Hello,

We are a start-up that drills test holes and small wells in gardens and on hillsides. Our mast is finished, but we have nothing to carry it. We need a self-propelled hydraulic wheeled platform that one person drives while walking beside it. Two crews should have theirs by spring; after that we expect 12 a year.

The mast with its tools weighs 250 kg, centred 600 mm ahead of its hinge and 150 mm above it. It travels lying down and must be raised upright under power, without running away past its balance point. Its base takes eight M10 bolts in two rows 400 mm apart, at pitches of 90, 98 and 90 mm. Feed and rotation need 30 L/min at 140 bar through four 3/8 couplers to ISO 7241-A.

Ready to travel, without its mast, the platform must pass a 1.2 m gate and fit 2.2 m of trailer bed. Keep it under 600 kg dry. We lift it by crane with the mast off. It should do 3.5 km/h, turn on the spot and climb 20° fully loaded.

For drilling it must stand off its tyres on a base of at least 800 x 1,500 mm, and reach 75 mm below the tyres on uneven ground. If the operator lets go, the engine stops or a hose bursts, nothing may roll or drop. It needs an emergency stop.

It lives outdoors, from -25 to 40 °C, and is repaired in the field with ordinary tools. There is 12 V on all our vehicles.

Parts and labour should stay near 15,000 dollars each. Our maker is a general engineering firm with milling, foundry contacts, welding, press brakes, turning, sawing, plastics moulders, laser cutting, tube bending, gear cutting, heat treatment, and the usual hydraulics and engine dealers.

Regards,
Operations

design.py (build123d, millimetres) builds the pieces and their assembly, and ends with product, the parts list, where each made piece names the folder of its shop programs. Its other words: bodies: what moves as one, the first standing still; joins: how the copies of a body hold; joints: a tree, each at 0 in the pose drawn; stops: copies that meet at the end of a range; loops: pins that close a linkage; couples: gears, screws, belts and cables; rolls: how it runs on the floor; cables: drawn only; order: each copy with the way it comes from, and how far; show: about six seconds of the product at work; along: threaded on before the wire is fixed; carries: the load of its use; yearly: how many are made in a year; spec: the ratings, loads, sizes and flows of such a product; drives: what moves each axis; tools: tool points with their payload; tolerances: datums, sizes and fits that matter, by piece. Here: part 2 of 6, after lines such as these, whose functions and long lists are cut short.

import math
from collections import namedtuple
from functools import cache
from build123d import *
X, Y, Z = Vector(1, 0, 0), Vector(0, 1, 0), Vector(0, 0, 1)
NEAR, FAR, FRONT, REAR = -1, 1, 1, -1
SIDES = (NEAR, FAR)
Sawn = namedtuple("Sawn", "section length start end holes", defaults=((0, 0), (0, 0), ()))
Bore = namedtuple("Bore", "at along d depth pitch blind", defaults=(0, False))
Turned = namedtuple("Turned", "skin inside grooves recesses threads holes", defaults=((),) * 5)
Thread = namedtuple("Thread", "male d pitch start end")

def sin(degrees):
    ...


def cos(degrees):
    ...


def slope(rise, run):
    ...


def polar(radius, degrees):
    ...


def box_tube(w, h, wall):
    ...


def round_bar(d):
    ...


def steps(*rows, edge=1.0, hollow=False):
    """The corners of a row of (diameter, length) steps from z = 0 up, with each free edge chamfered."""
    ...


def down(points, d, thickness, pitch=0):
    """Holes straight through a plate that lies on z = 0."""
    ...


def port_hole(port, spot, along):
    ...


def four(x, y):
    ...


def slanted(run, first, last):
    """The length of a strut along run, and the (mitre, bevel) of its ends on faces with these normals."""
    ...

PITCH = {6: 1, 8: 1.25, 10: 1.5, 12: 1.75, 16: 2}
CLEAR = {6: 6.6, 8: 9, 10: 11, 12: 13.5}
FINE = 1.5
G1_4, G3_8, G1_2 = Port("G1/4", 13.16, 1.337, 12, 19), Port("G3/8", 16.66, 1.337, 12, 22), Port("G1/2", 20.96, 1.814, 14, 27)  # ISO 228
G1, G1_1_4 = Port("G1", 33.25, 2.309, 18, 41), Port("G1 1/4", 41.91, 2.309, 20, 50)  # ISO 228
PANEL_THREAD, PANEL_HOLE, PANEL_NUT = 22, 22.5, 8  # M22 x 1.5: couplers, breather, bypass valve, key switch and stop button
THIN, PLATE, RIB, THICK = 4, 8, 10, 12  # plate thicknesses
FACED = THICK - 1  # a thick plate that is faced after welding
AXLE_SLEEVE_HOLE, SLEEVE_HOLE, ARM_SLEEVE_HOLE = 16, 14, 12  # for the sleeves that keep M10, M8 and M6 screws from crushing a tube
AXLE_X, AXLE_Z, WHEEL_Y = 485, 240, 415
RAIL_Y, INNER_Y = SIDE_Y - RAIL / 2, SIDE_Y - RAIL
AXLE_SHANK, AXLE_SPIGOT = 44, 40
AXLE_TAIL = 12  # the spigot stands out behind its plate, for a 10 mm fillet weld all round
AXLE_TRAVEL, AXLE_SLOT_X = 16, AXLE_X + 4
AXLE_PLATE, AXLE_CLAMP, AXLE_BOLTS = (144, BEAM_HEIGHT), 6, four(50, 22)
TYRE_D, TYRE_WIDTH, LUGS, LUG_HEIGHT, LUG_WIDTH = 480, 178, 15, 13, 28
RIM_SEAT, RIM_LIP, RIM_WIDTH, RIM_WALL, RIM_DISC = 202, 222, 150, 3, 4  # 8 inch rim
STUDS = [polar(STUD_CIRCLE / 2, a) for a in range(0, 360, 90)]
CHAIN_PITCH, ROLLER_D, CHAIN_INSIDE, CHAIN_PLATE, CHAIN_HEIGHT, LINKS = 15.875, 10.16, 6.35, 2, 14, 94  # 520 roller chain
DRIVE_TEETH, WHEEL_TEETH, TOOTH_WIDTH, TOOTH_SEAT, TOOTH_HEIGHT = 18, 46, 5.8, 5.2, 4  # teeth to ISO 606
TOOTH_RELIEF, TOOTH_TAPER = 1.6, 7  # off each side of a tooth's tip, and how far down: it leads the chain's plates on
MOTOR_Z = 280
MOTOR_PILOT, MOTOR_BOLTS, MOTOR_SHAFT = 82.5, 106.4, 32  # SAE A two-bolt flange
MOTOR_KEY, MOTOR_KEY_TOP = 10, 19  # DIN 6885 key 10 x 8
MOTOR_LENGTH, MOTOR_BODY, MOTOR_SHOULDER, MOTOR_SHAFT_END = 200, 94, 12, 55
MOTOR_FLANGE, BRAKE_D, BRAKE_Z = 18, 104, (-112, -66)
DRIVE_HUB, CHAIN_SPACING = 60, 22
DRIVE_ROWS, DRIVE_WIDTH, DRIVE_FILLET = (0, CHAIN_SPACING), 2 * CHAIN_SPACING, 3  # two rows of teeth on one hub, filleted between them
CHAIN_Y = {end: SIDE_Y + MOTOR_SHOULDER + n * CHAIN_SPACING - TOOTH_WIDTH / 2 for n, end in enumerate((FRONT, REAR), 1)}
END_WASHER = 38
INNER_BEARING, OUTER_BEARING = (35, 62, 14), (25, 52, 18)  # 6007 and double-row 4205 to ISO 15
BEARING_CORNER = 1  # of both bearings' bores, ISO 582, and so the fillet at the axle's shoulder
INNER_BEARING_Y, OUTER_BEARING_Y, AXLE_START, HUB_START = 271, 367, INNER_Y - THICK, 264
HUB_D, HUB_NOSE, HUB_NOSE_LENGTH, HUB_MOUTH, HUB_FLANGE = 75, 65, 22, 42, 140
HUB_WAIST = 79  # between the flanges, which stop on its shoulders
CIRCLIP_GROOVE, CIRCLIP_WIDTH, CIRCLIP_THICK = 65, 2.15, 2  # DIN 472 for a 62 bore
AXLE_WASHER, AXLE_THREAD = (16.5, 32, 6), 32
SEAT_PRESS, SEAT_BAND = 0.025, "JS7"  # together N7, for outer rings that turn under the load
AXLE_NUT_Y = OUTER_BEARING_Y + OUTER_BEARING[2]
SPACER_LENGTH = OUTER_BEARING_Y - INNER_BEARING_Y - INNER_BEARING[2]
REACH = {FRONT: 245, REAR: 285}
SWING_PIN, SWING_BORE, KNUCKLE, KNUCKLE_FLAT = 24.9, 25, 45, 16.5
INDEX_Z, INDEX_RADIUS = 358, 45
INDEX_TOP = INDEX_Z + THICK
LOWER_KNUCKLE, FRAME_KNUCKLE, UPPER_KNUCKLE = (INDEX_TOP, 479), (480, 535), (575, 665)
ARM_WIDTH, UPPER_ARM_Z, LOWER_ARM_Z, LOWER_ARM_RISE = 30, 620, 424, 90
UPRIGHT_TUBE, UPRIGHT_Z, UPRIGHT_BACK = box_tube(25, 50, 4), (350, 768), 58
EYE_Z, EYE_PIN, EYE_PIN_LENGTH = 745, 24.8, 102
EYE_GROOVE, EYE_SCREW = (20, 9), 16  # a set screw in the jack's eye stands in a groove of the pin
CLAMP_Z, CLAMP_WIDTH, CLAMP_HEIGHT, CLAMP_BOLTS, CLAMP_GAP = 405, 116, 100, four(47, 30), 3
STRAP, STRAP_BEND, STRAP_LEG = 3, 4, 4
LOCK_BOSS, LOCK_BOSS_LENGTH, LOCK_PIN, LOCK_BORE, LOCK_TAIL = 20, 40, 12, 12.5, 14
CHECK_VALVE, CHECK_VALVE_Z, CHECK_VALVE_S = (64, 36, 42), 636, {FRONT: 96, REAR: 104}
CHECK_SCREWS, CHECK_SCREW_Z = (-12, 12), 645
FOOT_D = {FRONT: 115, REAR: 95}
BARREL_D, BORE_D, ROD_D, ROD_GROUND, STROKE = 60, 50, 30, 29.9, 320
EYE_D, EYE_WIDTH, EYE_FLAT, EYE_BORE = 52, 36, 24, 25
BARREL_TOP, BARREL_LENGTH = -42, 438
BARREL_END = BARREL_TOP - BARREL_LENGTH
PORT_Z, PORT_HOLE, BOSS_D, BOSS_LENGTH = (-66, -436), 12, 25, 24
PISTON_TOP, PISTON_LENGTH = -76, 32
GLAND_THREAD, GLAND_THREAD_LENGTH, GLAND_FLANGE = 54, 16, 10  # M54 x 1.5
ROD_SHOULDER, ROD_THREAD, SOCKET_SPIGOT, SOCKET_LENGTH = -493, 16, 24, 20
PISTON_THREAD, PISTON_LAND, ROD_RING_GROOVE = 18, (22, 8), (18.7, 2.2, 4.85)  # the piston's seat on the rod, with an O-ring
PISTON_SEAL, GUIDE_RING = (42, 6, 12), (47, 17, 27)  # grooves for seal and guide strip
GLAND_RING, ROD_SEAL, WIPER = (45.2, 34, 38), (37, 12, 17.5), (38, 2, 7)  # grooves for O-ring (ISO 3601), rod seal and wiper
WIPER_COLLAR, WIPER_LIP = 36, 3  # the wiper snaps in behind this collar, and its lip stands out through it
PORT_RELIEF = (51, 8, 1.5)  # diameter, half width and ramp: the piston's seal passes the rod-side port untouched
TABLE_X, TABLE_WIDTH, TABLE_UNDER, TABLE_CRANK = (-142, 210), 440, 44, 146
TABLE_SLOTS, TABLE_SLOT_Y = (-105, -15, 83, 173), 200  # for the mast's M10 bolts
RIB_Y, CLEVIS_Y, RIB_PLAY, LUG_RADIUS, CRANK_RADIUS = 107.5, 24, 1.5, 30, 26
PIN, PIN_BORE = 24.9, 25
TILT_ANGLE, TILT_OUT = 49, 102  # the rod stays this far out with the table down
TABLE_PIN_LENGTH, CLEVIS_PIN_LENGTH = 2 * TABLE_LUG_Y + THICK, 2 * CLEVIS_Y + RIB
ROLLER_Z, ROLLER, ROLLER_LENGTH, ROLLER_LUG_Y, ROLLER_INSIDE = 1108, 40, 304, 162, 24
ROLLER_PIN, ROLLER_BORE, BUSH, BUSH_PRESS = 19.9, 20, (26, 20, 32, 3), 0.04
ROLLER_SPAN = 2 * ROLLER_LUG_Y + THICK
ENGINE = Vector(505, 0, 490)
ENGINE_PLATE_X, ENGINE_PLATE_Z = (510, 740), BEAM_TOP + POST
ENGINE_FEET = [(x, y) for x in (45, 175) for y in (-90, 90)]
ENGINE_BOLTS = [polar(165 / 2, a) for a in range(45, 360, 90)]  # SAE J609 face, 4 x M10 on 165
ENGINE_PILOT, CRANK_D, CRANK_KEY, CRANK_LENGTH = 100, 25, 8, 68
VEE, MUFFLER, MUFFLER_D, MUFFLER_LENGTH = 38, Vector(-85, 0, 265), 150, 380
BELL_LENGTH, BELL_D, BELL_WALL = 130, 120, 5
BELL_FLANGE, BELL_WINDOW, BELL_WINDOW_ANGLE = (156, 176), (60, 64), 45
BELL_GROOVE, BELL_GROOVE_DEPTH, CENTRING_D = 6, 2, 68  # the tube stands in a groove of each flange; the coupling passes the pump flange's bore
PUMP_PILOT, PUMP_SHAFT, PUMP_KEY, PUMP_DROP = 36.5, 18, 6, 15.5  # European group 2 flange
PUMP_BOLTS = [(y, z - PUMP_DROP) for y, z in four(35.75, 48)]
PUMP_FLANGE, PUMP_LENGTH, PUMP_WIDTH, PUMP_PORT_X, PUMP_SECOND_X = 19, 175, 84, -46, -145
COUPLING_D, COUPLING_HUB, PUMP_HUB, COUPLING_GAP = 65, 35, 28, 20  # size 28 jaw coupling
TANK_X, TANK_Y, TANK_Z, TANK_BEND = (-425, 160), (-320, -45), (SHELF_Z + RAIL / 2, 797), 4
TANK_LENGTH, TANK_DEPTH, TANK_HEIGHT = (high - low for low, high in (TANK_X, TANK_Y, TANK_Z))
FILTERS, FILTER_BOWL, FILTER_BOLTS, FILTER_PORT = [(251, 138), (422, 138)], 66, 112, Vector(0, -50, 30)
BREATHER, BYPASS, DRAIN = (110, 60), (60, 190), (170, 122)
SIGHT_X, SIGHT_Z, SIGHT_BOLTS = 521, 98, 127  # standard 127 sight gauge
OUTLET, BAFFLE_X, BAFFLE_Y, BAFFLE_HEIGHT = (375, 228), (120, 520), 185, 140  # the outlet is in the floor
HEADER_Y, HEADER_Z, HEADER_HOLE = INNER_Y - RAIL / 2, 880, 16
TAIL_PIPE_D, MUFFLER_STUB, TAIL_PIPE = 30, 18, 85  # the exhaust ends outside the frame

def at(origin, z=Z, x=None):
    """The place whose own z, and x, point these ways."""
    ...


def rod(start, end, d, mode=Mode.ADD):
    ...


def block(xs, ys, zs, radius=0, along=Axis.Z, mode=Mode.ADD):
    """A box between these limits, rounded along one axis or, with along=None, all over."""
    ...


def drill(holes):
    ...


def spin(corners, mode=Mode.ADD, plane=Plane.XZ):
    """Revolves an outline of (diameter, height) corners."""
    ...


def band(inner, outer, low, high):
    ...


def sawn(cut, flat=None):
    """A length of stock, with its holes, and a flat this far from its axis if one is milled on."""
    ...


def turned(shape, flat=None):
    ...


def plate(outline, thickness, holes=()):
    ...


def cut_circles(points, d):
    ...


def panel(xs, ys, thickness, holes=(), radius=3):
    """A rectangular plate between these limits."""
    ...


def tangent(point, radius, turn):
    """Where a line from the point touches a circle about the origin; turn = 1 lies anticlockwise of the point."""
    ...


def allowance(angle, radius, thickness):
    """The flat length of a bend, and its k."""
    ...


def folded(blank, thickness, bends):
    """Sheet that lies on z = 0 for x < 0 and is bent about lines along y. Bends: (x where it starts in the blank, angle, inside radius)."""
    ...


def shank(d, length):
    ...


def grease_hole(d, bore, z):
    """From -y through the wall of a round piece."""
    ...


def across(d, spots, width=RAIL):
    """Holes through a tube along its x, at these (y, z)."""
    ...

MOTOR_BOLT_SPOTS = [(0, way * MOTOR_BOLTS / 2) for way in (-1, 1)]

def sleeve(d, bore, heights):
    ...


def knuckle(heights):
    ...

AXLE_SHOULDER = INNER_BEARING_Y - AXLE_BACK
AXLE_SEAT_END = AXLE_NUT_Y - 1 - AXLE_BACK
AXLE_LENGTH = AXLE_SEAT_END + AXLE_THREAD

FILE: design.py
STUB_AXLE = Turned(
    steps((AXLE_SPIGOT - 0.2, AXLE_TAIL + THICK), (AXLE_SHANK - 0.2, INNER_BEARING_Y - INNER_Y), (INNER_BEARING[0], INNER_BEARING[2] + 2), (INNER_BEARING[0] - 0.6, SPACER_LENGTH - 16),
          (OUTER_BEARING[0], OUTER_BEARING[2] + 13), (16, AXLE_THREAD)),
    grooves=[(13, AXLE_SEAT_END, AXLE_SEAT_END + 4)],
    threads=[Thread(True, 16, PITCH[16], AXLE_LENGTH, AXLE_SEAT_END + 4)],
)
INNER_SEAT, OUTER_SEAT = INNER_BEARING_Y + INNER_BEARING[2] - HUB_START, AXLE_NUT_Y - HUB_START
HUB_LENGTH = WHEEL_Y + HUB_NOSE_LENGTH - HUB_START
CIRCLIP_Z = INNER_BEARING_Y - HUB_START
SEATS = INNER_BEARING[1] - SEAT_PRESS, OUTER_BEARING[1] - SEAT_PRESS
OUTER_SEAT_LENGTH = OUTER_BEARING[2] + 4
WAIST_Y = {end: CHAIN_Y[end] + TOOTH_WIDTH / 2 + FACED for end in (FRONT, REAR)}
HUBS = {
    end: Turned(
        steps((HUB_D, y - HUB_START), (HUB_WAIST, WHEEL_Y - FACED - y), (HUB_D, FACED), (HUB_NOSE, HUB_NOSE_LENGTH)),
        steps((SEATS[0], INNER_SEAT), (OUTER_BEARING[1] + 3, OUTER_SEAT - INNER_SEAT - OUTER_SEAT_LENGTH), (SEATS[1], OUTER_SEAT_LENGTH), (HUB_MOUTH, HUB_LENGTH - OUTER_SEAT), hollow=True),
        recesses=[(CIRCLIP_GROOVE, CIRCLIP_Z - CIRCLIP_WIDTH, CIRCLIP_Z)],
    )
    for end, y in WAIST_Y.items()
}
BEARING_SPACER = Turned(steps((42, SPACER_LENGTH - 4), (33, 4), edge=0.5), steps((INNER_BEARING[0] + 0.3, SPACER_LENGTH - 12), (OUTER_BEARING[0] + 0.3, 12), edge=0.5, hollow=True))
HUB_FLANGE_HOLES = down(STUDS, 12, FACED, PITCH[12])


def make_stub_axle():
    with BuildPart() as axle:
        add(turned(STUB_AXLE))
        shoulder = axle.edges().filter_by(GeomType.CIRCLE).filter_by_position(Axis.Z, AXLE_SHOULDER - 0.1, AXLE_SHOULDER + 0.1)
        fillet(shoulder.sort_by(SortBy.RADIUS)[0], BEARING_CORNER)
    return axle.part


def axle_plate(bore, thickness):
    with BuildSketch() as outline:
        RectangleRounded(*AXLE_PLATE, 8)
        Circle(bore / 2, mode=Mode.SUBTRACT)
        with Locations(*AXLE_BOLTS):
            SlotCenterToCenter(AXLE_TRAVEL, CLEAR[10], mode=Mode.SUBTRACT)
    return plate(outline, thickness)


def make_axle_plate():
    return axle_plate(AXLE_SPIGOT, THICK)


def make_axle_clamp_plate():
    return axle_plate(AXLE_SHANK + 0.1, AXLE_CLAMP)


def make_hub():
    return turned(HUBS[FRONT])


def make_rear_hub():
    return turned(HUBS[REAR])


def make_bearing_spacer():
    return turned(BEARING_SPACER)


def make_hub_flange():
    """Two on each hub: one carries the wheel, the other the sprocket, on a face that is cut true after welding."""
    with BuildSketch() as outline:
        Circle(HUB_FLANGE / 2)
        Circle(HUB_D / 2 + 0.15, mode=Mode.SUBTRACT)
    return plate(outline, FACED, HUB_FLANGE_HOLES)


def make_axle_washer():
    bore, outside, thickness = AXLE_WASHER
    with BuildSketch() as outline:
        Circle(outside / 2)
        Circle(bore / 2, mode=Mode.SUBTRACT)
    return plate(outline, thickness)


def make_circlip():
    with BuildSketch() as outline:
        Circle(CIRCLIP_GROOVE / 2)
        with Locations((1, 0)):
            Circle(CIRCLIP_GROOVE / 2 - 4.5, mode=Mode.SUBTRACT)
        Rectangle(CIRCLIP_GROOVE, 14, align=(Align.MIN, Align.CENTER), mode=Mode.SUBTRACT)
    return plate(outline, CIRCLIP_THICK)


def pitch_radius(teeth):
    return CHAIN_PITCH / 2 / sin(180 / teeth)


def tooth_flank(teeth):
    """Centre and radius of the flank that rises from the seat of a roller on the x axis (ISO 606)."""
    seating_angle, radius = 135 - 90 / teeth, 0.12 * ROLLER_D * (teeth + 2)
    return Vector(pitch_radius(teeth), 0) + Vector(*polar(TOOTH_SEAT + radius, 180 - seating_angle / 2)), radius


def tooth_gap(teeth):
    """The gap round a roller on the x axis, anticlockwise: tip, seat's start, seat's end and next tip."""
    roller, chord, outward = Vector(pitch_radius(teeth), 0), Vector(*polar(1, 90 + 180 / teeth)), Vector(*polar(1, 180 / teeth))
    centre, flank = tooth_flank(teeth)
    seat = roller + (centre - roller).normalized() * TOOTH_SEAT
    rise = TOOTH_HEIGHT + (roller - centre).dot(outward)
    tip = centre + outward * rise - chord * math.sqrt(flank**2 - rise**2)
    return Vector(tip.X, -tip.Y), Vector(seat.X, -seat.Y), seat, tip


def tip_diameter(teeth):
    return 2 * tooth_gap(teeth)[0].length


def relieve_teeth(teeth):
    """Tapers both sides of teeth that lie on z = 0."""
    inner, outer = (tip_diameter(teeth) + way * 2 * TOOTH_TAPER for way in (-1, 1))
    for face, inward in ((0, 1), (TOOTH_WIDTH, -1)):
        spin([(inner, face), (outer, face), (outer, face + inward * 2 * TOOTH_RELIEF)], Mode.SUBTRACT)


def toothed(teeth):
    flank, root = tooth_flank(teeth)[1], Vector(pitch_radius(teeth) - TOOTH_SEAT, 0)
    with BuildSketch() as wheel:
        with BuildLine():
            for k in range(teeth):
                a, b, c, d, floor = (p.rotate(Axis.Z, 360 * k / teeth) for p in (*tooth_gap(teeth), root))
                RadiusArc(a, b, -flank)
                ThreePointArc(b, floor, c)
                RadiusArc(c, d, -flank)
                Line(d, a.rotate(Axis.Z, 360 / teeth))
        make_face()
    return wheel.sketch


def wheel_sprocket_blank():
    with BuildSketch() as outline:
        add(toothed(WHEEL_TEETH))
        Circle(HUB_D / 2 + 0.1, mode=Mode.SUBTRACT)
        cut_circles(STUDS, CLEAR[12])
    return plate(outline, TOOTH_WIDTH)


def make_wheel_sprocket():
    with BuildPart() as sprocket:
        add(wheel_sprocket_blank())
        relieve_teeth(WHEEL_TEETH)
    return sprocket.part


DRIVE_TIP_D = tip_diameter(DRIVE_TEETH)
DRIVE_BORE, DRIVE_KEYWAY = MOTOR_SHAFT + 0.02, MOTOR_KEY_TOP + 0.3


def make_drive_sprocket():
    """One piece drives both chains of a side, so that either chain alone bears on the whole length of the motor's key."""
    with BuildPart() as row:
        extrude(toothed(DRIVE_TEETH), amount=TOOTH_WIDTH)
        relieve_teeth(DRIVE_TEETH)
    with BuildPart() as sprocket:
        with Locations(*[(0, 0, z) for z in DRIVE_ROWS]):
            add(row.part)
        spin([(0, TOOTH_WIDTH), (DRIVE_HUB, TOOTH_WIDTH), (DRIVE_HUB, DRIVE_WIDTH - 1), (DRIVE_HUB - 2, DRIVE_WIDTH), (0, DRIVE_WIDTH)])
        waist = sprocket.faces().filter_by(GeomType.CYLINDER).filter_by_position(Axis.Z, TOOTH_WIDTH, CHAIN_SPACING)
        fillet(waist.edges().filter_by(GeomType.CIRCLE), DRIVE_FILLET)
        spin([(0, 0), *steps((DRIVE_BORE, DRIVE_WIDTH), edge=0.5, hollow=True), (0, DRIVE_WIDTH)], Mode.SUBTRACT)
        block((0, DRIVE_KEYWAY), (-MOTOR_KEY / 2, MOTOR_KEY / 2), (0, DRIVE_WIDTH), mode=Mode.SUBTRACT)
    return sprocket.part


def make_end_washer():
    with BuildSketch() as outline:
        Circle(END_WASHER / 2)
        Circle(CLEAR[10] / 2 - 0.25, mode=Mode.SUBTRACT)
    return plate(outline, THIN)


@cache
def chain_pins():
    """The rollers of a chain round a drive sprocket at the origin and a wheel sprocket toward +x, and the angle of one on the wheel sprocket."""
    axle = Vector(AXLE_X, AXLE_Z - MOTOR_Z)
    small, large, line = pitch_radius(DRIVE_TEETH), pitch_radius(WHEEL_TEETH), slope(axle.Y, axle.X)
    wrap = 90 + math.degrees(math.asin((large - small) / axle.length))
    on_small = [a for a in range(0, 360, 360 // DRIVE_TEETH) if abs(a - 180 - line) <= 180 - wrap + 180 / DRIVE_TEETH]
    span = math.sqrt(axle.length**2 - (large - small) ** 2) / CHAIN_PITCH + (on_small[0] - line - wrap) * DRIVE_TEETH / 360
    step = 360 / WHEEL_TEETH
    upper = round(span) - 1
    first = line + wrap - (upper - span) * step
    on_large = [first - k * step for k in range(round((first - line + wrap) / step) + 1)]
    lower = LINKS + 2 - len(on_small) - len(on_large) - upper
    behind, ahead = [Vector(*polar(small, a)) for a in on_small[::-1]], [axle + Vector(*polar(large, a)) for a in on_large]
    run = lambda a, b, links: [a + (b - a) * (k / links) for k in range(1, links)]
    return [*behind, *run(behind[-1], ahead[0], upper), *ahead, *run(ahead[-1], behind[0], lower)], first


def link_plate(a, b):
    half, end, waist = (b - a).length / 2, CHAIN_HEIGHT / 2, 0.37 * CHAIN_HEIGHT
    x, y = half - end * sin(22), end * cos(22)
    arcs = [((x, y), (0, waist), (-x, y)), ((-x, y), (-half - end, 0), (-x, -y)), ((-x, -y), (0, -waist), (x, -y)), ((x, -y), (half + end, 0), (x, y))]
    return at((a + b) / 2, Z, b - a) * Face(Wire([Edge.make_three_point_arc(*arc) for arc in arcs]))


def make_chain():
    pins = chain_pins()[0]
    solids = []
    for k, (a, b) in enumerate(zip(pins, pins[1:] + pins[:1])):
        inside = CHAIN_INSIDE / 2 + k % 2 * CHAIN_PLATE
        solids += [Solid.extrude(Pos(0, 0, way * inside) * link_plate(a, b), Z * way * CHAIN_PLATE) for way in (-1, 1)]
        solids.append(Solid.make_cylinder(ROLLER_D / 2, CHAIN_INSIDE, Plane(a - Z * CHAIN_INSIDE / 2)))
        solids += [Solid.make_cylinder(2.6, 1, Plane(a + Z * way * (CHAIN_INSIDE / 2 + 2 * CHAIN_PLATE), z_dir=Z * way)) for way in (-1, 1)]
    with BuildPart() as chain:
        add(solids)
    return chain.part


MOTOR_PORT_X, MOTOR_PORT_Z = -53, -174
MOTOR_NECK = 88  # keeps the two nuts from turning
MOTOR_PORTS = [*[port_hole(G1_2, (MOTOR_PORT_X, y, MOTOR_PORT_Z), X) for y in (-18, 18)], port_hole(G1_4, (MOTOR_PORT_X, 0, sum(BRAKE_Z) / 2), X)]
MOTOR_HOLES = [Bore((x, y, 0), (0, 0, -1), CLEAR[12], MOTOR_FLANGE) for x, y in MOTOR_BOLT_SPOTS]
MOTOR_SHAFT_HOLES = [Bore((0, 0, MOTOR_SHAFT_END), (0, 0, -1), 10, 22, PITCH[10])]


def make_travel_motor():
    """The housing of an orbital motor and its spring-applied brake, SAE A flange with through holes; z = 0 is its face."""
    with BuildPart() as motor:
        with BuildSketch():
            Circle(MOTOR_BODY / 2)
            SlotOverall(MOTOR_BOLTS + 26, 50, rotation=90)
        extrude(amount=-MOTOR_FLANGE)
        spin([(0, 6), (MOTOR_PILOT, 6), (MOTOR_PILOT, -MOTOR_FLANGE), (MOTOR_NECK, -MOTOR_FLANGE), (MOTOR_NECK, -58), (MOTOR_BODY, -66), (MOTOR_BODY, 4 - MOTOR_LENGTH), (MOTOR_BODY - 8, -MOTOR_LENGTH), (0, -MOTOR_LENGTH)])
        spin(band(0, BRAKE_D, *BRAKE_Z))
        rod(MOTOR_PORTS[2].at, (0, 0, sum(BRAKE_Z) / 2), 26)
        for seam in (-128, -150):
            spin(band(MOTOR_BODY - 2, MOTOR_BODY + 2, seam, seam + 1.5), Mode.SUBTRACT)
        block((MOTOR_PORT_X, 0), (-36, 36), (MOTOR_PORT_Z - 20, MOTOR_PORT_Z + 20), 6, Axis.X)
        rod((0, 0, -60), (0, 0, 6), 35.1, Mode.SUBTRACT)
        drill(MOTOR_PORTS + MOTOR_HOLES)
    return motor.part


def make_motor_shaft():
    """With its key, as supplied."""
    with BuildPart() as shaft:
        spin([(0, -59.9), (35, -59.9), (35, 6.1), (38, 6.1), (38, MOTOR_SHOULDER), (MOTOR_SHAFT, MOTOR_SHOULDER), (MOTOR_SHAFT, MOTOR_SHAFT_END - 1), (MOTOR_SHAFT - 2, MOTOR_SHAFT_END), (0, MOTOR_SHAFT_END)])
        block((10, MOTOR_KEY_TOP), (-MOTOR_KEY / 2, MOTOR_KEY / 2), (MOTOR_SHOULDER + 1, MOTOR_SHAFT_END - 1.5))
        drill(MOTOR_SHAFT_HOLES)
    return shaft.part


def rim_half(way):
    """(diameter, z) along the tyre's side of the rim, from the well to one lip."""
    edge = RIM_WIDTH / 2
    return [(RIM_SEAT - 30, way * 22), (RIM_SEAT, way * 40), (RIM_SEAT, way * (edge - 10)), (RIM_LIP - 4, way * (edge - 7)), (RIM_LIP, way * (edge - 3))]


def make_rim():
    """z = 0 is the face that bears on the hub, in the middle of the tyre."""
    edge, t = RIM_WIDTH / 2, 2 * RIM_WALL
    under = lambda way: [(RIM_LIP - 2, way * edge), (RIM_LIP - 9, way * (edge - 3)), (RIM_SEAT - t, way * (edge - 7)), (RIM_SEAT - t, way * 41.5), (RIM_SEAT - 30 - t, way * 23.5)]
    disc = [(RIM_SEAT - 30 - t, 14), (HUB_FLANGE + 6, RIM_DISC), (HUB_NOSE + 0.5, RIM_DISC), (HUB_NOSE + 0.5, 0), (HUB_FLANGE + 8, 0), (RIM_SEAT - 30 - t, 8)]
    with BuildPart() as rim:
        spin([*rim_half(-1)[::-1], *rim_half(1), *under(1), *disc, *under(-1)[::-1]])
        drill(down(STUDS, CLEAR[12], RIM_DISC))
        rod((*polar(RIM_SEAT / 2 - 9, 45), 31), (*polar(RIM_SEAT / 2 - 26, 45), 52), 8)  # the valve
    return rim.part


def make_tyre():
    """19x7-8 with chevron lugs."""
    r, w, bead = TYRE_D / 2, TYRE_WIDTH / 2, RIM_WIDTH / 2
    seat = [(d / 2, z) for d, z in rim_half(1)[2:]]
    tread, wall = r - LUG_HEIGHT, 8
    with BuildSketch(Plane.XZ) as carcass:
        with BuildLine():
            for way in (-1, 1):
                heel, lip, shoulder, crown = [(x, way * z) for x, z in ((RIM_SEAT / 2 + 8, bead - 20), seat[-1], (tread - 22, w - 6), (tread - 3, w - 34))]
                Polyline(heel, (RIM_SEAT / 2, heel[1]), *[(x, way * z) for x, z in seat])
                flank = ThreePointArc(lip, (168, way * w), shoulder)
                TangentArc(shoulder, crown, tangent=flank % 1)
                ThreePointArc(heel, (168, way * (w - wall)), (tread - 3 - wall, way * (w - 38)))
            Polyline((tread - 3, 34 - w), (tread, -25), (tread, 25), (tread - 3, w - 34))
            Line((tread - 3 - wall, 38 - w), (tread - 3 - wall, w - 38))
        make_face()
    with BuildSketch(Plane.XZ) as crown:
        with BuildLine():
            Polyline((r - 8, w - 1), (198, w - 1), (198, w - 9), (tread - 16, w - 22), (tread - 7, w - 40), (tread - 5, -12), (r, -12), (r, 32), (r - 2, 62), close=True)
        make_face()
    with BuildPart() as bar:
        with BuildSketch(Plane.YZ.offset(150)):
            Polygon((-46, -10), (-46 + LUG_WIDTH, -10), (20, 44), (36, w), (36 - LUG_WIDTH - 16, w), (20 - LUG_WIDTH - 6, 44), align=None)
        extrude(amount=100, dir=X)
        revolve(Rot(0, 0, -30) * crown.sketch, Axis.Z, 60, mode=Mode.INTERSECT)
    other = mirror(bar.part, Plane.XY)
    with BuildPart() as tyre:
        revolve(carcass.sketch, Axis.Z)
        add([row.rotate(Axis.Z, 360 * (k + half) / LUGS, transform=True) for k in range(LUGS) for half, row in ((0, bar.part), (0.5, other))])
    return tyre.part


# ================================================================ legs
def arm_run(end):
    return REACH[end] - UPRIGHT_BACK - KNUCKLE_FLAT


def upper_arm(end):
    holes = across(ARM_SLEEVE_HOLE, [(CHECK_SCREW_Z - UPPER_ARM_Z, CHECK_VALVE_S[end] + s - KNUCKLE_FLAT) for s in CHECK_SCREWS], ARM_WIDTH)
    return Sawn(box_tube(ARM_WIDTH, 80, 4), arm_run(end), holes=holes)


def lower_arm(end):
    return Sawn(box_tube(ARM_WIDTH, 90, 4), *slanted(Vector(arm_run(end), 0, LOWER_ARM_RISE), X, X))


UPPER_SLEEVE, LOWER_SLEEVE = knuckle(UPPER_KNUCKLE), knuckle(LOWER_KNUCKLE)
LOCK_SLEEVE = sleeve(LOCK_BOSS, LOCK_BORE, (0, LOCK_BOSS_LENGTH))
UPRIGHT = Sawn(UPRIGHT_TUBE, UPRIGHT_Z[1] - UPRIGHT_Z[0], holes=across(EYE_BORE, [(0, EYE_Z - UPRIGHT_Z[0])], UPRIGHT_TUBE["w"]))
EYE_SEAT = UPRIGHT_BACK + 4
JACK_PIN = Turned(steps((EYE_PIN, EYE_PIN_LENGTH)), grooves=[(EYE_GROOVE[0], EYE_SEAT - EYE_GROOVE[1] / 2, EYE_SEAT + EYE_GROOVE[1] / 2)])
SWING_PIN_TAIL = THICK + 24
SWING_PIN_LENGTH = SWING_PIN_TAIL + UPPER_KNUCKLE[1] + 1 - INDEX_TOP
SWING_PIVOT = Turned(
    steps((16, SWING_PIN_TAIL), (SWING_PIN, SWING_PIN_LENGTH - SWING_PIN_TAIL), edge=0.5),
    grooves=[(13, SWING_PIN_TAIL - THICK + 2, SWING_PIN_TAIL - THICK + 6)],
    threads=[Thread(True, 16, PITCH[16], 0, SWING_PIN_TAIL - THICK + 2)],
    holes=[Bore((0, 0, SWING_PIN_LENGTH), (0, 0, -1), 16, 30, PITCH[16], True)],
)
LOCK_PIN_LENGTH = LOWER_KNUCKLE[1] - INDEX_Z + LOCK_TAIL


def make_front_upper_arm():
    return sawn(upper_arm(FRONT))


def make_rear_upper_arm():
    return sawn(upper_arm(REAR))


def make_front_lower_arm():
    return sawn(lower_arm(FRONT))


def make_rear_lower_arm():
    return sawn(lower_arm(REAR))


def make_upper_knuckle():
    return sawn(UPPER_SLEEVE, KNUCKLE_FLAT)


def make_lower_knuckle():
    return sawn(LOWER_SLEEVE, KNUCKLE_FLAT)


def make_lock_boss():
    return sawn(LOCK_SLEEVE)


def make_upright():
    return sawn(UPRIGHT)


def make_upright_cap():
    w, h = UPRIGHT_TUBE["w"] / 2, UPRIGHT_TUBE["h"] / 2
    return panel((-w, w), (-h, h), THIN, radius=UPRIGHT_TUBE["r"])


def make_jack_pin():
    return turned(JACK_PIN)


def make_swing_pin():
    return turned(SWING_PIVOT)


def make_lock_pin():
    """Its pull ring stands out along y, away from the knuckle; the ring is drawn fast"""
    head, pull, wire = LOCK_PIN_LENGTH + 28, 18, 2
    with BuildPart() as pin:
        spin([(0, 0), (LOCK_PIN - 5, 0), (LOCK_PIN, 8), (LOCK_PIN, LOCK_PIN_LENGTH), (16, LOCK_PIN_LENGTH), (16, head - 2), (12, head), (0, head)])
        with Locations(at((0, pull, LOCK_PIN_LENGTH + pull + 3), X, Z)):
            Torus(pull, wire)
    return pin.part


def make_eye_bolt():
    """Draws the swing pin. The four lift the bare machine, 2.7 kN each if it hangs on two, but not with its mast on."""
    with BuildPart() as bolt:
        shank(16, 27)
        spin([(0, 0), (35, 0), (35, 7), (22, 15), (0, 15)])
        with Locations(at((0, 0, 35), X)):
            Torus(21, 6.3)
    return bolt.part


# A half shell: ear, corner, a short flat, and the arch round the barrel.
STRAP_RISE, STRAP_SPAN = CLAMP_GAP / 2 + STRAP + STRAP_BEND, BARREL_D / 2 + STRAP + STRAP_BEND
STRAP_ANGLE = math.degrees(math.acos(STRAP_RISE / math.hypot(STRAP_SPAN, STRAP_LEG))) - slope(STRAP_LEG, STRAP_SPAN)
STRAP_MIDDLE = STRAP_SPAN * sin(STRAP_ANGLE) + STRAP_LEG * cos(STRAP_ANGLE)
STRAP_EAR = CLAMP_WIDTH / 2 - STRAP_MIDDLE
STRAP_CORNER, STRAP_ARCH = allowance(STRAP_ANGLE, STRAP_BEND, STRAP)[0], allowance(2 * STRAP_ANGLE, BARREL_D / 2, STRAP)[0]
STRAP_BENDS = [(0, STRAP_ANGLE, STRAP_BEND), (STRAP_CORNER + STRAP_LEG, -2 * STRAP_ANGLE, BARREL_D / 2), (STRAP_CORNER + 2 * STRAP_LEG + STRAP_ARCH, STRAP_ANGLE, STRAP_BEND)]
STRAP_HOLES = down([(STRAP_MIDDLE + x, y) for x, y in CLAMP_BOLTS], CLEAR[8], STRAP)


def clamp_strap_blank():
    length = 2 * (STRAP_EAR + STRAP_CORNER + STRAP_LEG) + STRAP_ARCH
    with BuildSketch() as blank:
        with Locations((length / 2 - STRAP_EAR, 0)):
            RectangleRounded(length, CLAMP_HEIGHT, 4)
    return blank.sketch


def make_clamp_strap():
    with BuildPart() as strap:
        add(folded(clamp_strap_blank(), STRAP, STRAP_BENDS))
        drill(STRAP_HOLES)
    return strap.part


def foot(end):
    with BuildSketch() as outline:
        Circle(FOOT_D[end] / 2)
        cut_circles([polar(FOOT_D[end] / 2 - 17, a) for a in range(45, 360, 90)], 12)  # for ground spikes or a wider pad
        Circle(SOCKET_SPIGOT / 2, mode=Mode.SUBTRACT)
    return plate(outline, THICK)


def make_front_foot():
    return foot(FRONT)


def make_rear_foot():
    return foot(REAR)


CHECK_PORT_Y, CHECK_PORT_Z, CHECK_FEEDS = 3, 20, (-15, 15)


def make_check_valve():
    """Double pilot-operated; x lies along the arm, z = 0 is its underside."""
    length, depth, height = CHECK_VALVE
    with BuildPart() as valve:
        block((-length / 2, length / 2), (-depth / 2, depth / 2), (0, height), 2, Axis.X)
        drill(CHECK_VALVE_HOLES)
    return valve.part


CHECK_VALVE_HOLES = [
    *[port_hole(G3_8, (way * CHECK_VALVE[0] / 2, CHECK_PORT_Y, CHECK_PORT_Z), X * -way) for way in (-1, 1)],
    *[port_hole(G3_8, (x, CHECK_PORT_Y, CHECK_VALVE[2]), -Z) for x in CHECK_FEEDS],
    *[Bore((x, -CHECK_VALVE[1] / 2, CHECK_SCREW_Z - CHECK_VALVE_Z), (0, 1, 0), 6, 13, PITCH[6]) for x in CHECK_SCREWS],
]


# ================================================================ cylinders: four jacks and the table's
GLAND_RELIEF = GLAND_THREAD_LENGTH + 3
RELIEF_LOW, RELIEF_HIGH = (PORT_Z[1] - BARREL_END + way * PORT_RELIEF[1] for way in (-1, 1))
RELIEVED = [(BORE_D, RELIEF_LOW - PORT_RELIEF[2]), (PORT_RELIEF[0], RELIEF_LOW), (PORT_RELIEF[0], RELIEF_HIGH), (BORE_D, RELIEF_HIGH + PORT_RELIEF[2])]
BARREL = Turned(  # cold-drawn tube, honed after its port bosses are welded on
    steps((BARREL_D, BARREL_LENGTH), edge=0.5),
    [(GLAND_THREAD + 1, 0), (GLAND_THREAD, 0.5), (GLAND_THREAD, GLAND_RELIEF), (BORE_D + 2, GLAND_RELIEF), (BORE_D, GLAND_RELIEF + 3), *RELIEVED, (BORE_D, BARREL_LENGTH - 0.5), (BORE_D + 1, BARREL_LENGTH)],
    recesses=[(GLAND_THREAD + 0.4, GLAND_THREAD_LENGTH, GLAND_RELIEF)],
    threads=[Thread(False, GLAND_THREAD, FINE, 0, GLAND_THREAD_LENGTH)],
    holes=[Bore((0, BARREL_D / 2, z - BARREL_END), (0, -1, 0), PORT_HOLE, 8) for z in PORT_Z],
)
CYLINDER_CAP = Turned(steps((32, BARREL_TOP - 8 - PISTON_TOP), (BORE_D - 0.1, 8), (BARREL_D + 2, 10), (22, -EYE_FLAT - BARREL_TOP - 10)))
EYE = Turned(steps((EYE_D, EYE_WIDTH), edge=2), steps((EYE_BORE, EYE_WIDTH), hollow=True), holes=[grease_hole(EYE_D, EYE_BORE, EYE_WIDTH / 2)])
ROD_SOCKET = Turned(steps((SOCKET_SPIGOT - 0.3, THICK), (32, SOCKET_LENGTH - THICK)), holes=down([(0, 0)], ROD_THREAD, SOCKET_LENGTH, FINE))  # welded to a foot or an eye
STOP_BAR = Sawn(round_bar(ROD_D), TILT_OUT)  # ends the tilt stroke inside the barrel, 3 mm before the table would press on the head plate
BOSS_SPIGOT = 4


def boss(port, d, hole, passage):
    """Is welded over a hole, in which its spigot stands."""
    top = (0, 0, BOSS_SPIGOT + BOSS_LENGTH)
    return Turned(steps((hole - 0.1, BOSS_SPIGOT), (d, BOSS_LENGTH), edge=0.5), holes=[port_hole(port, top, -Z)._replace(blind=True), Bore(top, (0, 0, -1), passage, top[2])])


PORT_BOSS, HEADER_BOSS = boss(G3_8, BOSS_D, PORT_HOLE, 9), boss(G1_2, 30, HEADER_HOLE, 13)
ROD_TIP = SOCKET_LENGTH - 1
ROD_TOP = ROD_TIP + PISTON_TOP - PISTON_LENGTH - ROD_SHOULDER
LAND_TOP = ROD_TOP + PISTON_LAND[1]
PISTON_ROD = Turned(  # drawn without its chrome
    steps((ROD_THREAD, ROD_TIP), (ROD_GROUND, ROD_TOP - ROD_TIP), (PISTON_LAND[0] - 0.05, PISTON_LAND[1]), (PISTON_THREAD, PISTON_LENGTH - PISTON_LAND[1] - 1)),
    grooves=[(ROD_THREAD - 2.3, ROD_TIP - 3, ROD_TIP), (PISTON_THREAD - 2.3, LAND_TOP, LAND_TOP + 3), (ROD_RING_GROOVE[0], *(ROD_TOP + z for z in ROD_RING_GROOVE[1:]))],
    threads=[Thread(True, ROD_THREAD, FINE, 0, ROD_TIP - 3), Thread(True, PISTON_THREAD, FINE, ROD_TOP + PISTON_LENGTH - 1, LAND_TOP + 3)],
)
PISTON_SEAT = PISTON_LAND[1] + 1

PISTON = Turned(
    steps((BORE_D - 0.5, PISTON_LENGTH)),
    steps((PISTON_LAND[0], PISTON_SEAT), (PISTON_THREAD, PISTON_LENGTH - PISTON_SEAT), edge=0.5, hollow=True),
    grooves=[PISTON_SEAL, GUIDE_RING],
    threads=[Thread(False, PISTON_THREAD, FINE, PISTON_LENGTH, PISTON_SEAT)],
    holes=[Bore((x, 0, PISTON_LENGTH), (0, 0, -1), 5, 6, blind=True) for x in (-16, 16)],  # for a pin spanner
)
GLAND_START = BARREL_END - GLAND_FLANGE
GLAND_LENGTH = PISTON_TOP - PISTON_LENGTH - STROKE - GLAND_START
GLAND_LAND = GLAND_RING[2] + 4
GLAND = Turned(
    steps((BARREL_D, GLAND_FLANGE), (GLAND_THREAD, GLAND_THREAD_LENGTH - 1), (BORE_D - 0.1, GLAND_LAND - GLAND_FLANGE - GLAND_THREAD_LENGTH + 1), (42, GLAND_LENGTH - GLAND_LAND)),
    [(WIPER_COLLAR + 1, 0), (WIPER_COLLAR, 0.5), (WIPER_COLLAR, WIPER[2]), (ROD_D, WIPER[2]), (ROD_D, GLAND_LENGTH - 0.5), (ROD_D + 1, GLAND_LENGTH)],
    grooves=[(GLAND_THREAD - 2.3, GLAND_FLANGE, GLAND_FLANGE + 3), GLAND_RING],
    recesses=[ROD_SEAL, WIPER],
    threads=[Thread(True, GLAND_THREAD, FINE, GLAND_FLANGE + GLAND_THREAD_LENGTH - 1, GLAND_FLANGE + 3)],
    holes=[Bore((x, 0, 0), (0, 0, 1), 5, 6, blind=True) for x in (-24.5, 24.5)],  # for a pin spanner
)
O_RING, ROD_RING = (45, 3), (18, 2)


def make_barrel():
    return turned(BARREL)


def make_cylinder_cap():
    return turned(CYLINDER_CAP)


def make_cylinder_eye():
    return turned(EYE, EYE_FLAT)


def make_rod_socket():
    return turned(ROD_SOCKET)


def make_stop_bar():
    return sawn(STOP_BAR)


def make_port_boss():
    return turned(PORT_BOSS)


def make_header_boss():
    return turned(HEADER_BOSS)


def make_piston_rod():
    return turned(PISTON_ROD)


def make_piston():
    return turned(PISTON)


def make_gland():
    return turned(GLAND)


def lip_seal(root, lip, width):
    """A seal that sits on one diameter and bears with a ridge, drawn uncompressed, on another."""
    heel, ridge = lip + math.copysign(0.6, root - lip), lip - math.copysign(0.14 * (root - lip), root - lip)
    with BuildPart() as seal:
        spin([(root, 0), (heel, 0), (ridge, 0.15 * width), (ridge, 0.85 * width), (heel, width), (root, width)])
    return seal.part


def make_piston_seal():
    return lip_seal(PISTON_SEAL[0], BORE_D, PISTON_SEAL[2] - PISTON_SEAL[1] - 0.5)


def make_rod_seal():
    return lip_seal(ROD_SEAL[0], ROD_D, ROD_SEAL[2] - ROD_SEAL[1] - 0.5)


def make_wiper():
    width = WIPER[2] - WIPER[1] - 0.3
    with BuildPart() as wiper:
        spin([(WIPER[0], 0), (WIPER[0], width), (WIPER_COLLAR - 0.5, width), (ROD_D + 1.5, width + WIPER_LIP), (ROD_D - 1, width + WIPER_LIP), (ROD_D - 1, 1), (ROD_D + 0.6, 0)])
    return wiper.part


def make_guide_ring():
    with BuildSketch() as outline:
        Circle(BORE_D / 2 - 0.03)
        Circle(GUIDE_RING[0] / 2, mode=Mode.SUBTRACT)
        Rectangle(BORE_D, 3, align=(Align.MIN, Align.CENTER), mode=Mode.SUBTRACT)
    return plate(outline, GUIDE_RING[2] - GUIDE_RING[1] - 0.3)


# ================================================================ mast table and roller
def tapped_pin(d, length, ends=(0, 1), size=10):
    return Turned(steps((d, length), edge=0.5), holes=[Bore((0, 0, end * length), (0, 0, 1 - 2 * end), size, 1.8 * size + 1, PITCH[size], True) for end in ends])


TABLE_PIN, CLEVIS_PIN = tapped_pin(PIN, TABLE_PIN_LENGTH), tapped_pin(PIN, CLEVIS_PIN_LENGTH)
RIB_HOLES = down([(0, 0), (TABLE_CRANK, 0)], PIN_BORE, RIB)
TABLE_BOSS = knuckle((0, 2 * CLEVIS_Y - RIB))  # three give the ribs a long, greased bearing on the pin
CLIP_WIRE = 4
CLIP_Z = ROLLER_SPAN + CLIP_WIRE / 2 + 0.3
ROLLER_AXLE = tapped_pin(ROLLER_PIN, ROLLER_SPAN + 14, ends=(0,))
ROLLER_AXLE.holes.append(Bore((ROLLER_PIN / 2, 0, CLIP_Z), (-1, 0, 0), CLIP_WIRE + 0.3, ROLLER_PIN))
ROLLER_TUBE = Turned(steps((ROLLER, ROLLER_LENGTH)), steps((BUSH[0], BUSH[1]), (ROLLER_INSIDE, ROLLER_LENGTH - 2 * BUSH[1]), (BUSH[0], BUSH[1]), edge=0.5, hollow=True))


def make_mast_table():
    with BuildSketch() as outline:
        with Locations((sum(TABLE_X) / 2, 0)):
            RectangleRounded(TABLE_X[1] - TABLE_X[0], TABLE_WIDTH, 4)
        with Locations(*[(x, side * TABLE_SLOT_Y) for x in TABLE_SLOTS for side in SIDES]):
            SlotOverall(20, CLEAR[10], mode=Mode.SUBTRACT)
    return plate(outline, PLATE)


def make_table_rib():
    """The origin is the table's pivot; the second lobe takes the rod's pin."""
    with BuildSketch() as outline:
        for x, radius, tail, nose in ((0, LUG_RADIUS, -38, 60), (TABLE_CRANK, CRANK_RADIUS, -50, 50)):
            with Locations((x, 0)):
                Circle(radius)
                Polygon((nose, TABLE_UNDER), (tail, TABLE_UNDER), tangent((tail, TABLE_UNDER), radius, 1), tangent((nose, TABLE_UNDER), radius, -1), align=None)
        with Locations((0, TABLE_UNDER)):
            Rectangle(TABLE_CRANK, 24, align=(Align.MIN, Align.MAX))
    return plate(outline, RIB, RIB_HOLES)


def make_table_boss():
    return sawn(TABLE_BOSS)


def make_table_pin():
    return turned(TABLE_PIN)


def make_clevis_pin():
    return turned(CLEVIS_PIN)


def make_roller():
    return turned(ROLLER_TUBE)


def make_roller_pin():
    return turned(ROLLER_AXLE)


def make_roller_bush():
    """z = 0 is the underside of its flange."""
    outside, length, flange, lip = BUSH
    with BuildPart() as bush:
        spin([(ROLLER_BORE, lip - length), (outside + BUSH_PRESS, lip - length), (outside + BUSH_PRESS, 0), (flange, 0), (flange, lip), (ROLLER_BORE, lip)])
    return bush.part


def make_spring_clip():
    """An R-clip; its straight leg lies along x."""
    hug = (ROLLER_PIN + CLIP_WIRE) / 2 + 0.4
    with BuildPart() as clip:
        with BuildLine() as wire:
            leg = Line((-30, 0), (42, 0))
            loop = JernArc(leg @ 1, leg % 1, 11, 200)
            Spline(loop @ 1, (18, 10), (0, hug), (-14, 7), (-28, 14), tangents=(loop % 1, (-1, 0.8)))
        with BuildSketch(Plane.YZ.offset(-30)):
            Circle(CLIP_WIRE / 2)
        sweep(path=wire.line)
    return clip.part


# ================================================================ engine, bell housing and pump
ENGINE_FOOT_Z = ENGINE_PLATE_Z + RIB - ENGINE.Z
RELAY, RELAY_TAB = Vector(20, 112, 56), 2  # the run relay's screw
ENGINE_HOLES = [
    *[Bore((0, y, z), (1, 0, 0), 10, 20, PITCH[10]) for y, z in ENGINE_BOLTS],
    *[Bore((x, y, ENGINE_FOOT_Z), (0, 0, 1), 10, 20, PITCH[10]) for x, y in ENGINE_FEET],
    Bore(tuple(RELAY), (0, -1, 0), 6, 14, PITCH[6]),
]
CRANKCASE, FAN_COVER, RECOIL, CYLINDER_X, HEAD_TOP_R = 190, 285, 330, 100, 235
STARTER = Vector(45, 152, -62)
EARTH_STUDS, IGNITION_TAG, FUEL_INLET = [Vector(-8, 98, z) for z in (-30, 20)], Vector(-8, 98, 45), Vector(150, 126, 275)
FUEL_VALVE = Vector(28, 0, 135)  # the carburettor's shut-off solenoid


def bank_of(side):
    """The place of one of the engine's two cylinders: z runs up its bore."""
    return at((CYLINDER_X, 0, 0), (0, side * sin(VEE), cos(VEE)), X)


def make_engine_block():
    with BuildPart() as engine:
        block((0, CRANKCASE), (-112, 112), (-122, 112), 40, Axis.X)
        block((20, 200), (-112, 112), (ENGINE_FOOT_Z, -118), 12)
        rod((-3, 0, 0), (0, 0, 0), ENGINE_PILOT - 0.05)
        for side in SIDES:
            with Locations(bank_of(side)):
                add(Solid.make_box(96, 76, HEAD_TOP_R - 60, Plane((-48, -38, 60))))
                for height in range(135, HEAD_TOP_R - 8, 12):
                    add(Solid.make_box(124, 100, 4, Plane((-62, -50, height))))
                cover = Solid.make_box(100, 76, 32, Plane((-50, -38, HEAD_TOP_R)))
                add(cover.fillet(12, cover.edges().filter_by_position(Axis.Z, HEAD_TOP_R + 1, 400)))
        block((50, 160), (-45, 45), (100, 235), 10)  # carburettor and manifold
        rod(FUEL_VALVE, FUEL_VALVE + X * 24, 20)
        rod(STARTER, STARTER + X * (CRANKCASE - STARTER.X), 72)
        block((120, CRANKCASE), (100, 150), (-90, -35))
        rod(STARTER + (10, 12, 50), STARTER + (90, 12, 50), 40)  # solenoid
        rod(STARTER + (-4, 12, 50), STARTER + (10, 12, 50), 8)  # its terminal
        for stud in (*EARTH_STUDS, IGNITION_TAG):
            rod(stud, stud + X * 10, 8)
        rod((70, -110, -55), (70, -180, -55), 68)  # oil filter
        rod((-3, 0, 0), (CRANKCASE - 10, 0, 0), 35.1, Mode.SUBTRACT)
        drill(ENGINE_HOLES)
    return engine.part


def make_engine_shroud():
    """Fan cover, recoil starter and air cleaner."""
    with BuildPart() as shroud:
        with BuildSketch(Plane.YZ.offset(CRANKCASE + 10)) as face:
            with Locations((0, 15)):
                Circle(150)
            Polygon((-148, 0), (148, 0), (165, 170), (95, 235), (-95, 235), (-165, 170), align=None)
            fillet(face.vertices().filter_by_position(Axis.X, -200, 200).group_by(Axis.Y)[-1], 30)
        extrude(amount=FAN_COVER - CRANKCASE - 10)
        fillet(shroud.edges().group_by(Axis.X)[-1], 12)
        rod((CRANKCASE, 0, 0), (CRANKCASE + 10, 0, 0), 220)
        spin([(0, FAN_COVER), (215, FAN_COVER), (200, RECOIL - 12), (170, RECOIL), (40, RECOIL), (36, RECOIL + 3), (0, RECOIL + 3)], plane=Plane((0, 0, 0), x_dir=Z, z_dir=Y))
        with BuildSketch(Plane.YZ.offset(RECOIL)):
            with PolarLocations(64, 18):
                SlotOverall(32, 8)
        extrude(amount=-6, mode=Mode.SUBTRACT)
        rod((RECOIL - 25, -55, 75), (RECOIL - 25, -78, 112), 18)
        rod((RECOIL - 25, -108, 93), (RECOIL - 25, -48, 131), 20)  # the starter's grip
        block((45, 255), (-112, 112), (235, 315), 22, None)
        rod((150, 0, 315), (150, 0, 328), 34)
        rod(FUEL_INLET, FUEL_INLET - Y * 16, 7)
    return shroud.part


def make_muffler():
    """A drum in a perforated shield, with the pipes from both heads."""
    half, r = MUFFLER_LENGTH / 2, MUFFLER_D / 2
    drum = Plane(MUFFLER, x_dir=X, z_dir=Z)
    with BuildPart() as muffler:
        spin([(0, -half), (2 * r - 24, -half), (2 * r, 12 - half), (2 * r, half - 12), (2 * r - 24, half), (0, half)], plane=drum)
        for angle in range(75, 290, 22):
            with BuildSketch(Plane(MUFFLER + Vector(r * cos(angle), 0, r * sin(angle)), x_dir=Y, z_dir=(cos(angle), 0, sin(angle)))):
                with GridLocations(58, 1, 6, 1):
                    SlotOverall(40, 10)
            extrude(amount=4, both=True, mode=Mode.SUBTRACT)
        with BuildSketch(Plane.XZ.offset(half)):
            with Locations((MUFFLER.X, MUFFLER.Z)):
                for radius in (36, 52):
                    for start in range(-32, 300, 90):
                        SlotArc(Edge.make_circle(radius, start_angle=start, end_angle=start + 64), 7)
        extrude(amount=-4, mode=Mode.SUBTRACT)
        for side in SIDES:
            port = (bank_of(side) * Pos(-62, 0, 197)).position
            with BuildLine() as pipe:
                FilletPolyline(port, (MUFFLER.X, port.Y, port.Z), (MUFFLER.X, port.Y, MUFFLER.Z), radius=32)
            with BuildSketch(Plane(port, z_dir=X)):
                Circle(15)
            sweep(path=pipe.line)
        rod(MUFFLER + Y * half, MUFFLER + Y * (half + MUFFLER_STUB), TAIL_PIPE_D)
        rod(MUFFLER, MUFFLER + Y * (half + MUFFLER_STUB), TAIL_PIPE_D - 3, Mode.SUBTRACT)
    return muffler.part


def band_clip(d, low, width):
    """A band round this diameter, with its screw on +x."""
    spin(band(d, d + 1.6, low, low + width))
    block((d / 2 + 0.2, d / 2 + 10), (-9, 9), (low, low + width), 3, Axis.Y)
    rod((d / 2 + 5.5, -12, low + width / 2), (d / 2 + 5.5, 16, low + width / 2), 7)


def make_tail_pipe():
    with BuildPart() as pipe:
        spin(band(TAIL_PIPE_D, TAIL_PIPE_D + 3, 0, TAIL_PIPE))
        band_clip(TAIL_PIPE_D + 3, 2, 14)
    return pipe.part


RELAY_TAGS = [Vector(14, y, z) for y in (-36, -20) for z in (12, 24)]


def make_run_relay():
    """The origin is the hole in its tab."""
    with BuildPart() as relay:
        block((-14, 14), (-42, -14), (0, 30), 2)
        block((-8, 8), (-16, 8), (0, RELAY_TAB), 3)
        drill(down([(0, 0)], CLEAR[6], RELAY_TAB))
    return relay.part


def keyed(d, key, low, high, mode=Mode.ADD, play=0):
    """A shaft along x with its key, or the bore for one."""
    rod((low, 0, 0), (high, 0, 0), d, mode)
    block((low, high), (-key / 2, key / 2), (0, d / 2 + 0.4 * key + play), mode=mode)


def make_crankshaft():
    """The engine's output end, with its key; the rest of the crank is undrawn"""
    with BuildPart() as crank:
        keyed(CRANK_D, CRANK_KEY, -CRANK_LENGTH, -CRANK_LENGTH + COUPLING_HUB + 5)
        rod((-CRANK_LENGTH, 0, 0), (-3, 0, 0), CRANK_D)
        rod((-12, 0, 0), (CRANKCASE - 10.1, 0, 0), 35)
    return crank.part


def jaws(first, count, low, high):
    """Sectors of 30 degrees about x."""
    for k in range(count):
        with BuildSketch(Plane.YZ.offset(low)) as jaw:
            Circle(COUPLING_D / 2)
            Circle(16, mode=Mode.SUBTRACT)
            start = first + 360 * k / count
            Polygon((0, 0), polar(COUPLING_D, start), polar(COUPLING_D, start + 30), align=None, mode=Mode.INTERSECT)
        extrude(jaw.sketch, amount=high - low)


SET_SCREW = 20
ENGINE_HUB_HOLES, PUMP_HUB_HOLES = ([Bore((x, 0, -COUPLING_D / 2), (0, 0, 1), 8, (COUPLING_D - bore) / 2 + 1, PITCH[8])] for x, bore in ((COUPLING_HUB / 2, CRANK_D), (-COUPLING_GAP - PUMP_HUB / 2, PUMP_SHAFT)))


def make_engine_hub():
    with BuildPart() as hub:
        rod((0, 0, 0), (COUPLING_HUB, 0, 0), COUPLING_D)
        jaws(0, 3, 2 - COUPLING_GAP, 0)
        keyed(CRANK_D, CRANK_KEY, 0, COUPLING_HUB, Mode.SUBTRACT, 0.2)
        drill(ENGINE_HUB_HOLES)
    return hub.part


def make_pump_hub():
    with BuildPart() as hub:
        rod((-COUPLING_GAP - PUMP_HUB, 0, 0), (-COUPLING_GAP, 0, 0), COUPLING_D)
        jaws(60, 3, -COUPLING_GAP, -2)
        keyed(PUMP_SHAFT, PUMP_KEY, -COUPLING_GAP - PUMP_HUB, -COUPLING_GAP, Mode.SUBTRACT, 0.2)
        drill(PUMP_HUB_HOLES)
    return hub.part


def make_coupling_spider():
    with BuildPart() as spider:
        jaws(30, 6, -COUPLING_GAP, 0)
        rod((-COUPLING_GAP, 0, 0), (0, 0, 0), 32)
    return spider.part


BELL_SEAT = FACED - BELL_GROOVE_DEPTH
BELL_TUBE = Turned(steps((BELL_D, BELL_LENGTH - 2 * BELL_SEAT), edge=0.5), steps((BELL_D - 2 * BELL_WALL, BELL_LENGTH - 2 * BELL_SEAT), edge=0.5, hollow=True))
BELL_WINDOW_Z, BELL_WINDOW_CORNER = 8 + BELL_WINDOW[1] / 2, 7
BELL_GROOVE_D = BELL_D + 0.2
PUMP_FLANGE_HOLES = down(PUMP_BOLTS, 8, FACED, PITCH[8])
CENTRING_COLLAR, COLLAR_RECESS = (73, 2), (74, 2.2)  # shut in between the pump and a recess of its flange
CENTRING_RING = Turned(steps(CENTRING_COLLAR, (CENTRING_D - 0.05, 8), edge=0.5), steps((PUMP_PILOT + 0.05, CENTRING_COLLAR[1] + 8), edge=0.5, hollow=True))


def make_bell_tube():
    """The window shows the coupling's jaws going together."""
    with BuildPart() as tube:
        add(turned(BELL_TUBE))
        with BuildSketch(Plane.YZ):
            with Locations((0, BELL_WINDOW_Z)):
                RectangleRounded(*BELL_WINDOW, BELL_WINDOW_CORNER)
        extrude(amount=BELL_D, mode=Mode.SUBTRACT)
    return tube.part


def bell_flange(bore, corner_holes, holes=()):
    """z = 0 is the tube's side."""
    with BuildPart() as flange:
        with BuildSketch() as outline:
            RectangleRounded(*BELL_FLANGE, 16)
            Circle(bore / 2, mode=Mode.SUBTRACT)
            cut_circles(ENGINE_BOLTS, corner_holes)
        extrude(outline.sketch, amount=FACED)
        spin(band(BELL_GROOVE_D - 2 * BELL_GROOVE, BELL_GROOVE_D, 0, BELL_GROOVE_DEPTH), Mode.SUBTRACT)
        drill(holes)
    return flange.part


def make_engine_flange():
    return bell_flange(ENGINE_PILOT, CLEAR[10])


def make_pump_flange():
    """A driver reaches the engine flange's screws through its corners."""
    with BuildPart() as flange:
        add(bell_flange(CENTRING_D, 18, PUMP_FLANGE_HOLES))
        spin(band(0, COLLAR_RECESS[0], FACED - COLLAR_RECESS[1], FACED), Mode.SUBTRACT)
    return flange.part


def make_centring_ring():
    return turned(CENTRING_RING)


PUMP_HOLES = [
    port_hole(G1, (PUMP_PORT_X, -PUMP_WIDTH / 2, -PUMP_DROP), Y),
    *[port_hole(G1_2, (x, PUMP_WIDTH / 2, -PUMP_DROP), -Y) for x in (PUMP_PORT_X, PUMP_SECOND_X)],
]


def make_pump():
    """Two sections with one inlet; x = 0 is its flange."""
    with BuildPart() as pump:
        block((-PUMP_FLANGE, 0), (-45, 45), (-PUMP_DROP - 58, -PUMP_DROP + 58), 9, Axis.X)
        block((-PUMP_LENGTH, -PUMP_FLANGE), (-PUMP_WIDTH / 2, PUMP_WIDTH / 2), (-PUMP_DROP - 52, -PUMP_DROP + 52), 35, Axis.X)
        rod((0, 0, 0), (5, 0, 0), PUMP_PILOT)
        for y, z in four(20, 30):
            rod((-PUMP_LENGTH - 8, y, z - PUMP_DROP), (-PUMP_LENGTH, y, z - PUMP_DROP), 15)
        rod((-100, 0, 0), (5, 0, 0), 20.1, Mode.SUBTRACT)
        drill(PUMP_HOLES + [Bore((0, y, z), (-1, 0, 0), CLEAR[8], PUMP_FLANGE) for y, z in PUMP_BOLTS])
    return pump.part


def make_pump_shaft():
    end = BELL_LENGTH - CRANK_LENGTH - COUPLING_GAP
    with BuildPart() as shaft:
        rod((-99.9, 0, 0), (end - PUMP_HUB, 0, 0), 20)
        keyed(PUMP_SHAFT, PUMP_KEY, end - PUMP_HUB, end - 1)
    return shaft.part


# ================================================================ oil tank: two L-shaped shells between two end walls
SHELL_LENGTH = TANK_LENGTH - 2 * THIN
SHELL_CORNER = TANK_BEND + THIN
SHELL_ALLOWANCE = allowance(90, TANK_BEND, THIN)[0]
SHELL_BENDS = [(0, 90, TANK_BEND)]
SHELL_WIDE, SHELL_HIGH = TANK_DEPTH - SHELL_CORNER - THIN, TANK_HEIGHT - SHELL_CORNER
# Where the two shells lie in the tank: z points inward from the floor and from the lid.
FLOOR_PLACE = at((TANK_LENGTH / 2, TANK_DEPTH - SHELL_CORNER, 0), Z, Y)
LID_PLACE = at((TANK_LENGTH / 2, SHELL_CORNER, TANK_HEIGHT), -Z, -Y)
FILTER_EARS = [(way * FILTER_BOLTS / 2, 0) for way in (-1, 1)]
FILTER_SCREWS = [(x + dx, y) for x, y in FILTERS for dx, _ in FILTER_EARS]
SIGHT_SCREWS = [SIGHT_Z + way * SIGHT_BOLTS / 2 for way in (-1, 1)]


def local(place, point):
    return (place.inverse() * Pos(point)).position


def lid_spot(spot):
    return tuple(local(LID_PLACE, (*spot, TANK_HEIGHT)))


LID_HOLES = [
    *[Bore(lid_spot(spot), (0, 0, 1), CLEAR[6], THIN) for spot in FILTER_SCREWS],
    *[Bore(lid_spot(spot), (0, 0, 1), PANEL_HOLE, THIN) for spot in (BREATHER, BYPASS)],
    *[Bore(tuple(local(LID_PLACE, (SIGHT_X, 0, z))), (-1, 0, 0), CLEAR[10], THIN) for z in SIGHT_SCREWS],
]
# The threads are in pads that are welded to the inside of the lid
FILTER_PAD_HOLES = down(FILTER_EARS, 6, PLATE, PITCH[6])
LID_PAD_HOLES = down([(0, 0)], PANEL_THREAD, THICK, FINE)
SIGHT_PAD_HOLES = down([(0, way * SIGHT_BOLTS / 2) for way in (-1, 1)], 10, RIB, PITCH[10])
LID_STEM = THIN + THICK


def make_filter_pad():
    with BuildSketch() as outline:
        SlotOverall(FILTER_BOLTS + 22, FILTER_BOWL + 20)
        Circle(FILTER_BOWL / 2 + 0.5, mode=Mode.SUBTRACT)
    return plate(outline, PLATE, FILTER_PAD_HOLES)


def make_lid_pad():
    with BuildSketch() as outline:
        Circle(PANEL_THREAD)
    return plate(outline, THICK, LID_PAD_HOLES)


def make_sight_pad():
    return panel((-13, 13), (-SIGHT_BOLTS / 2 - 13, SIGHT_BOLTS / 2 + 13), RIB, SIGHT_PAD_HOLES)


def shell_blank(holes):
    with BuildSketch() as blank:
        with Locations((-SHELL_WIDE, 0)):
            Rectangle(SHELL_WIDE + SHELL_ALLOWANCE + SHELL_HIGH, SHELL_LENGTH, align=(Align.MIN, Align.CENTER))
        for spot, d in holes:
            cut_circles([spot[:2]], d)
    return blank.sketch


def tank_floor_blank():
    return shell_blank([(tuple(local(FLOOR_PLACE, (*spot, 0))), d) for spot, d in ((DRAIN, PORT_HOLE + 0.2), (OUTLET, OUTLET_SPIGOT + 0.3))])
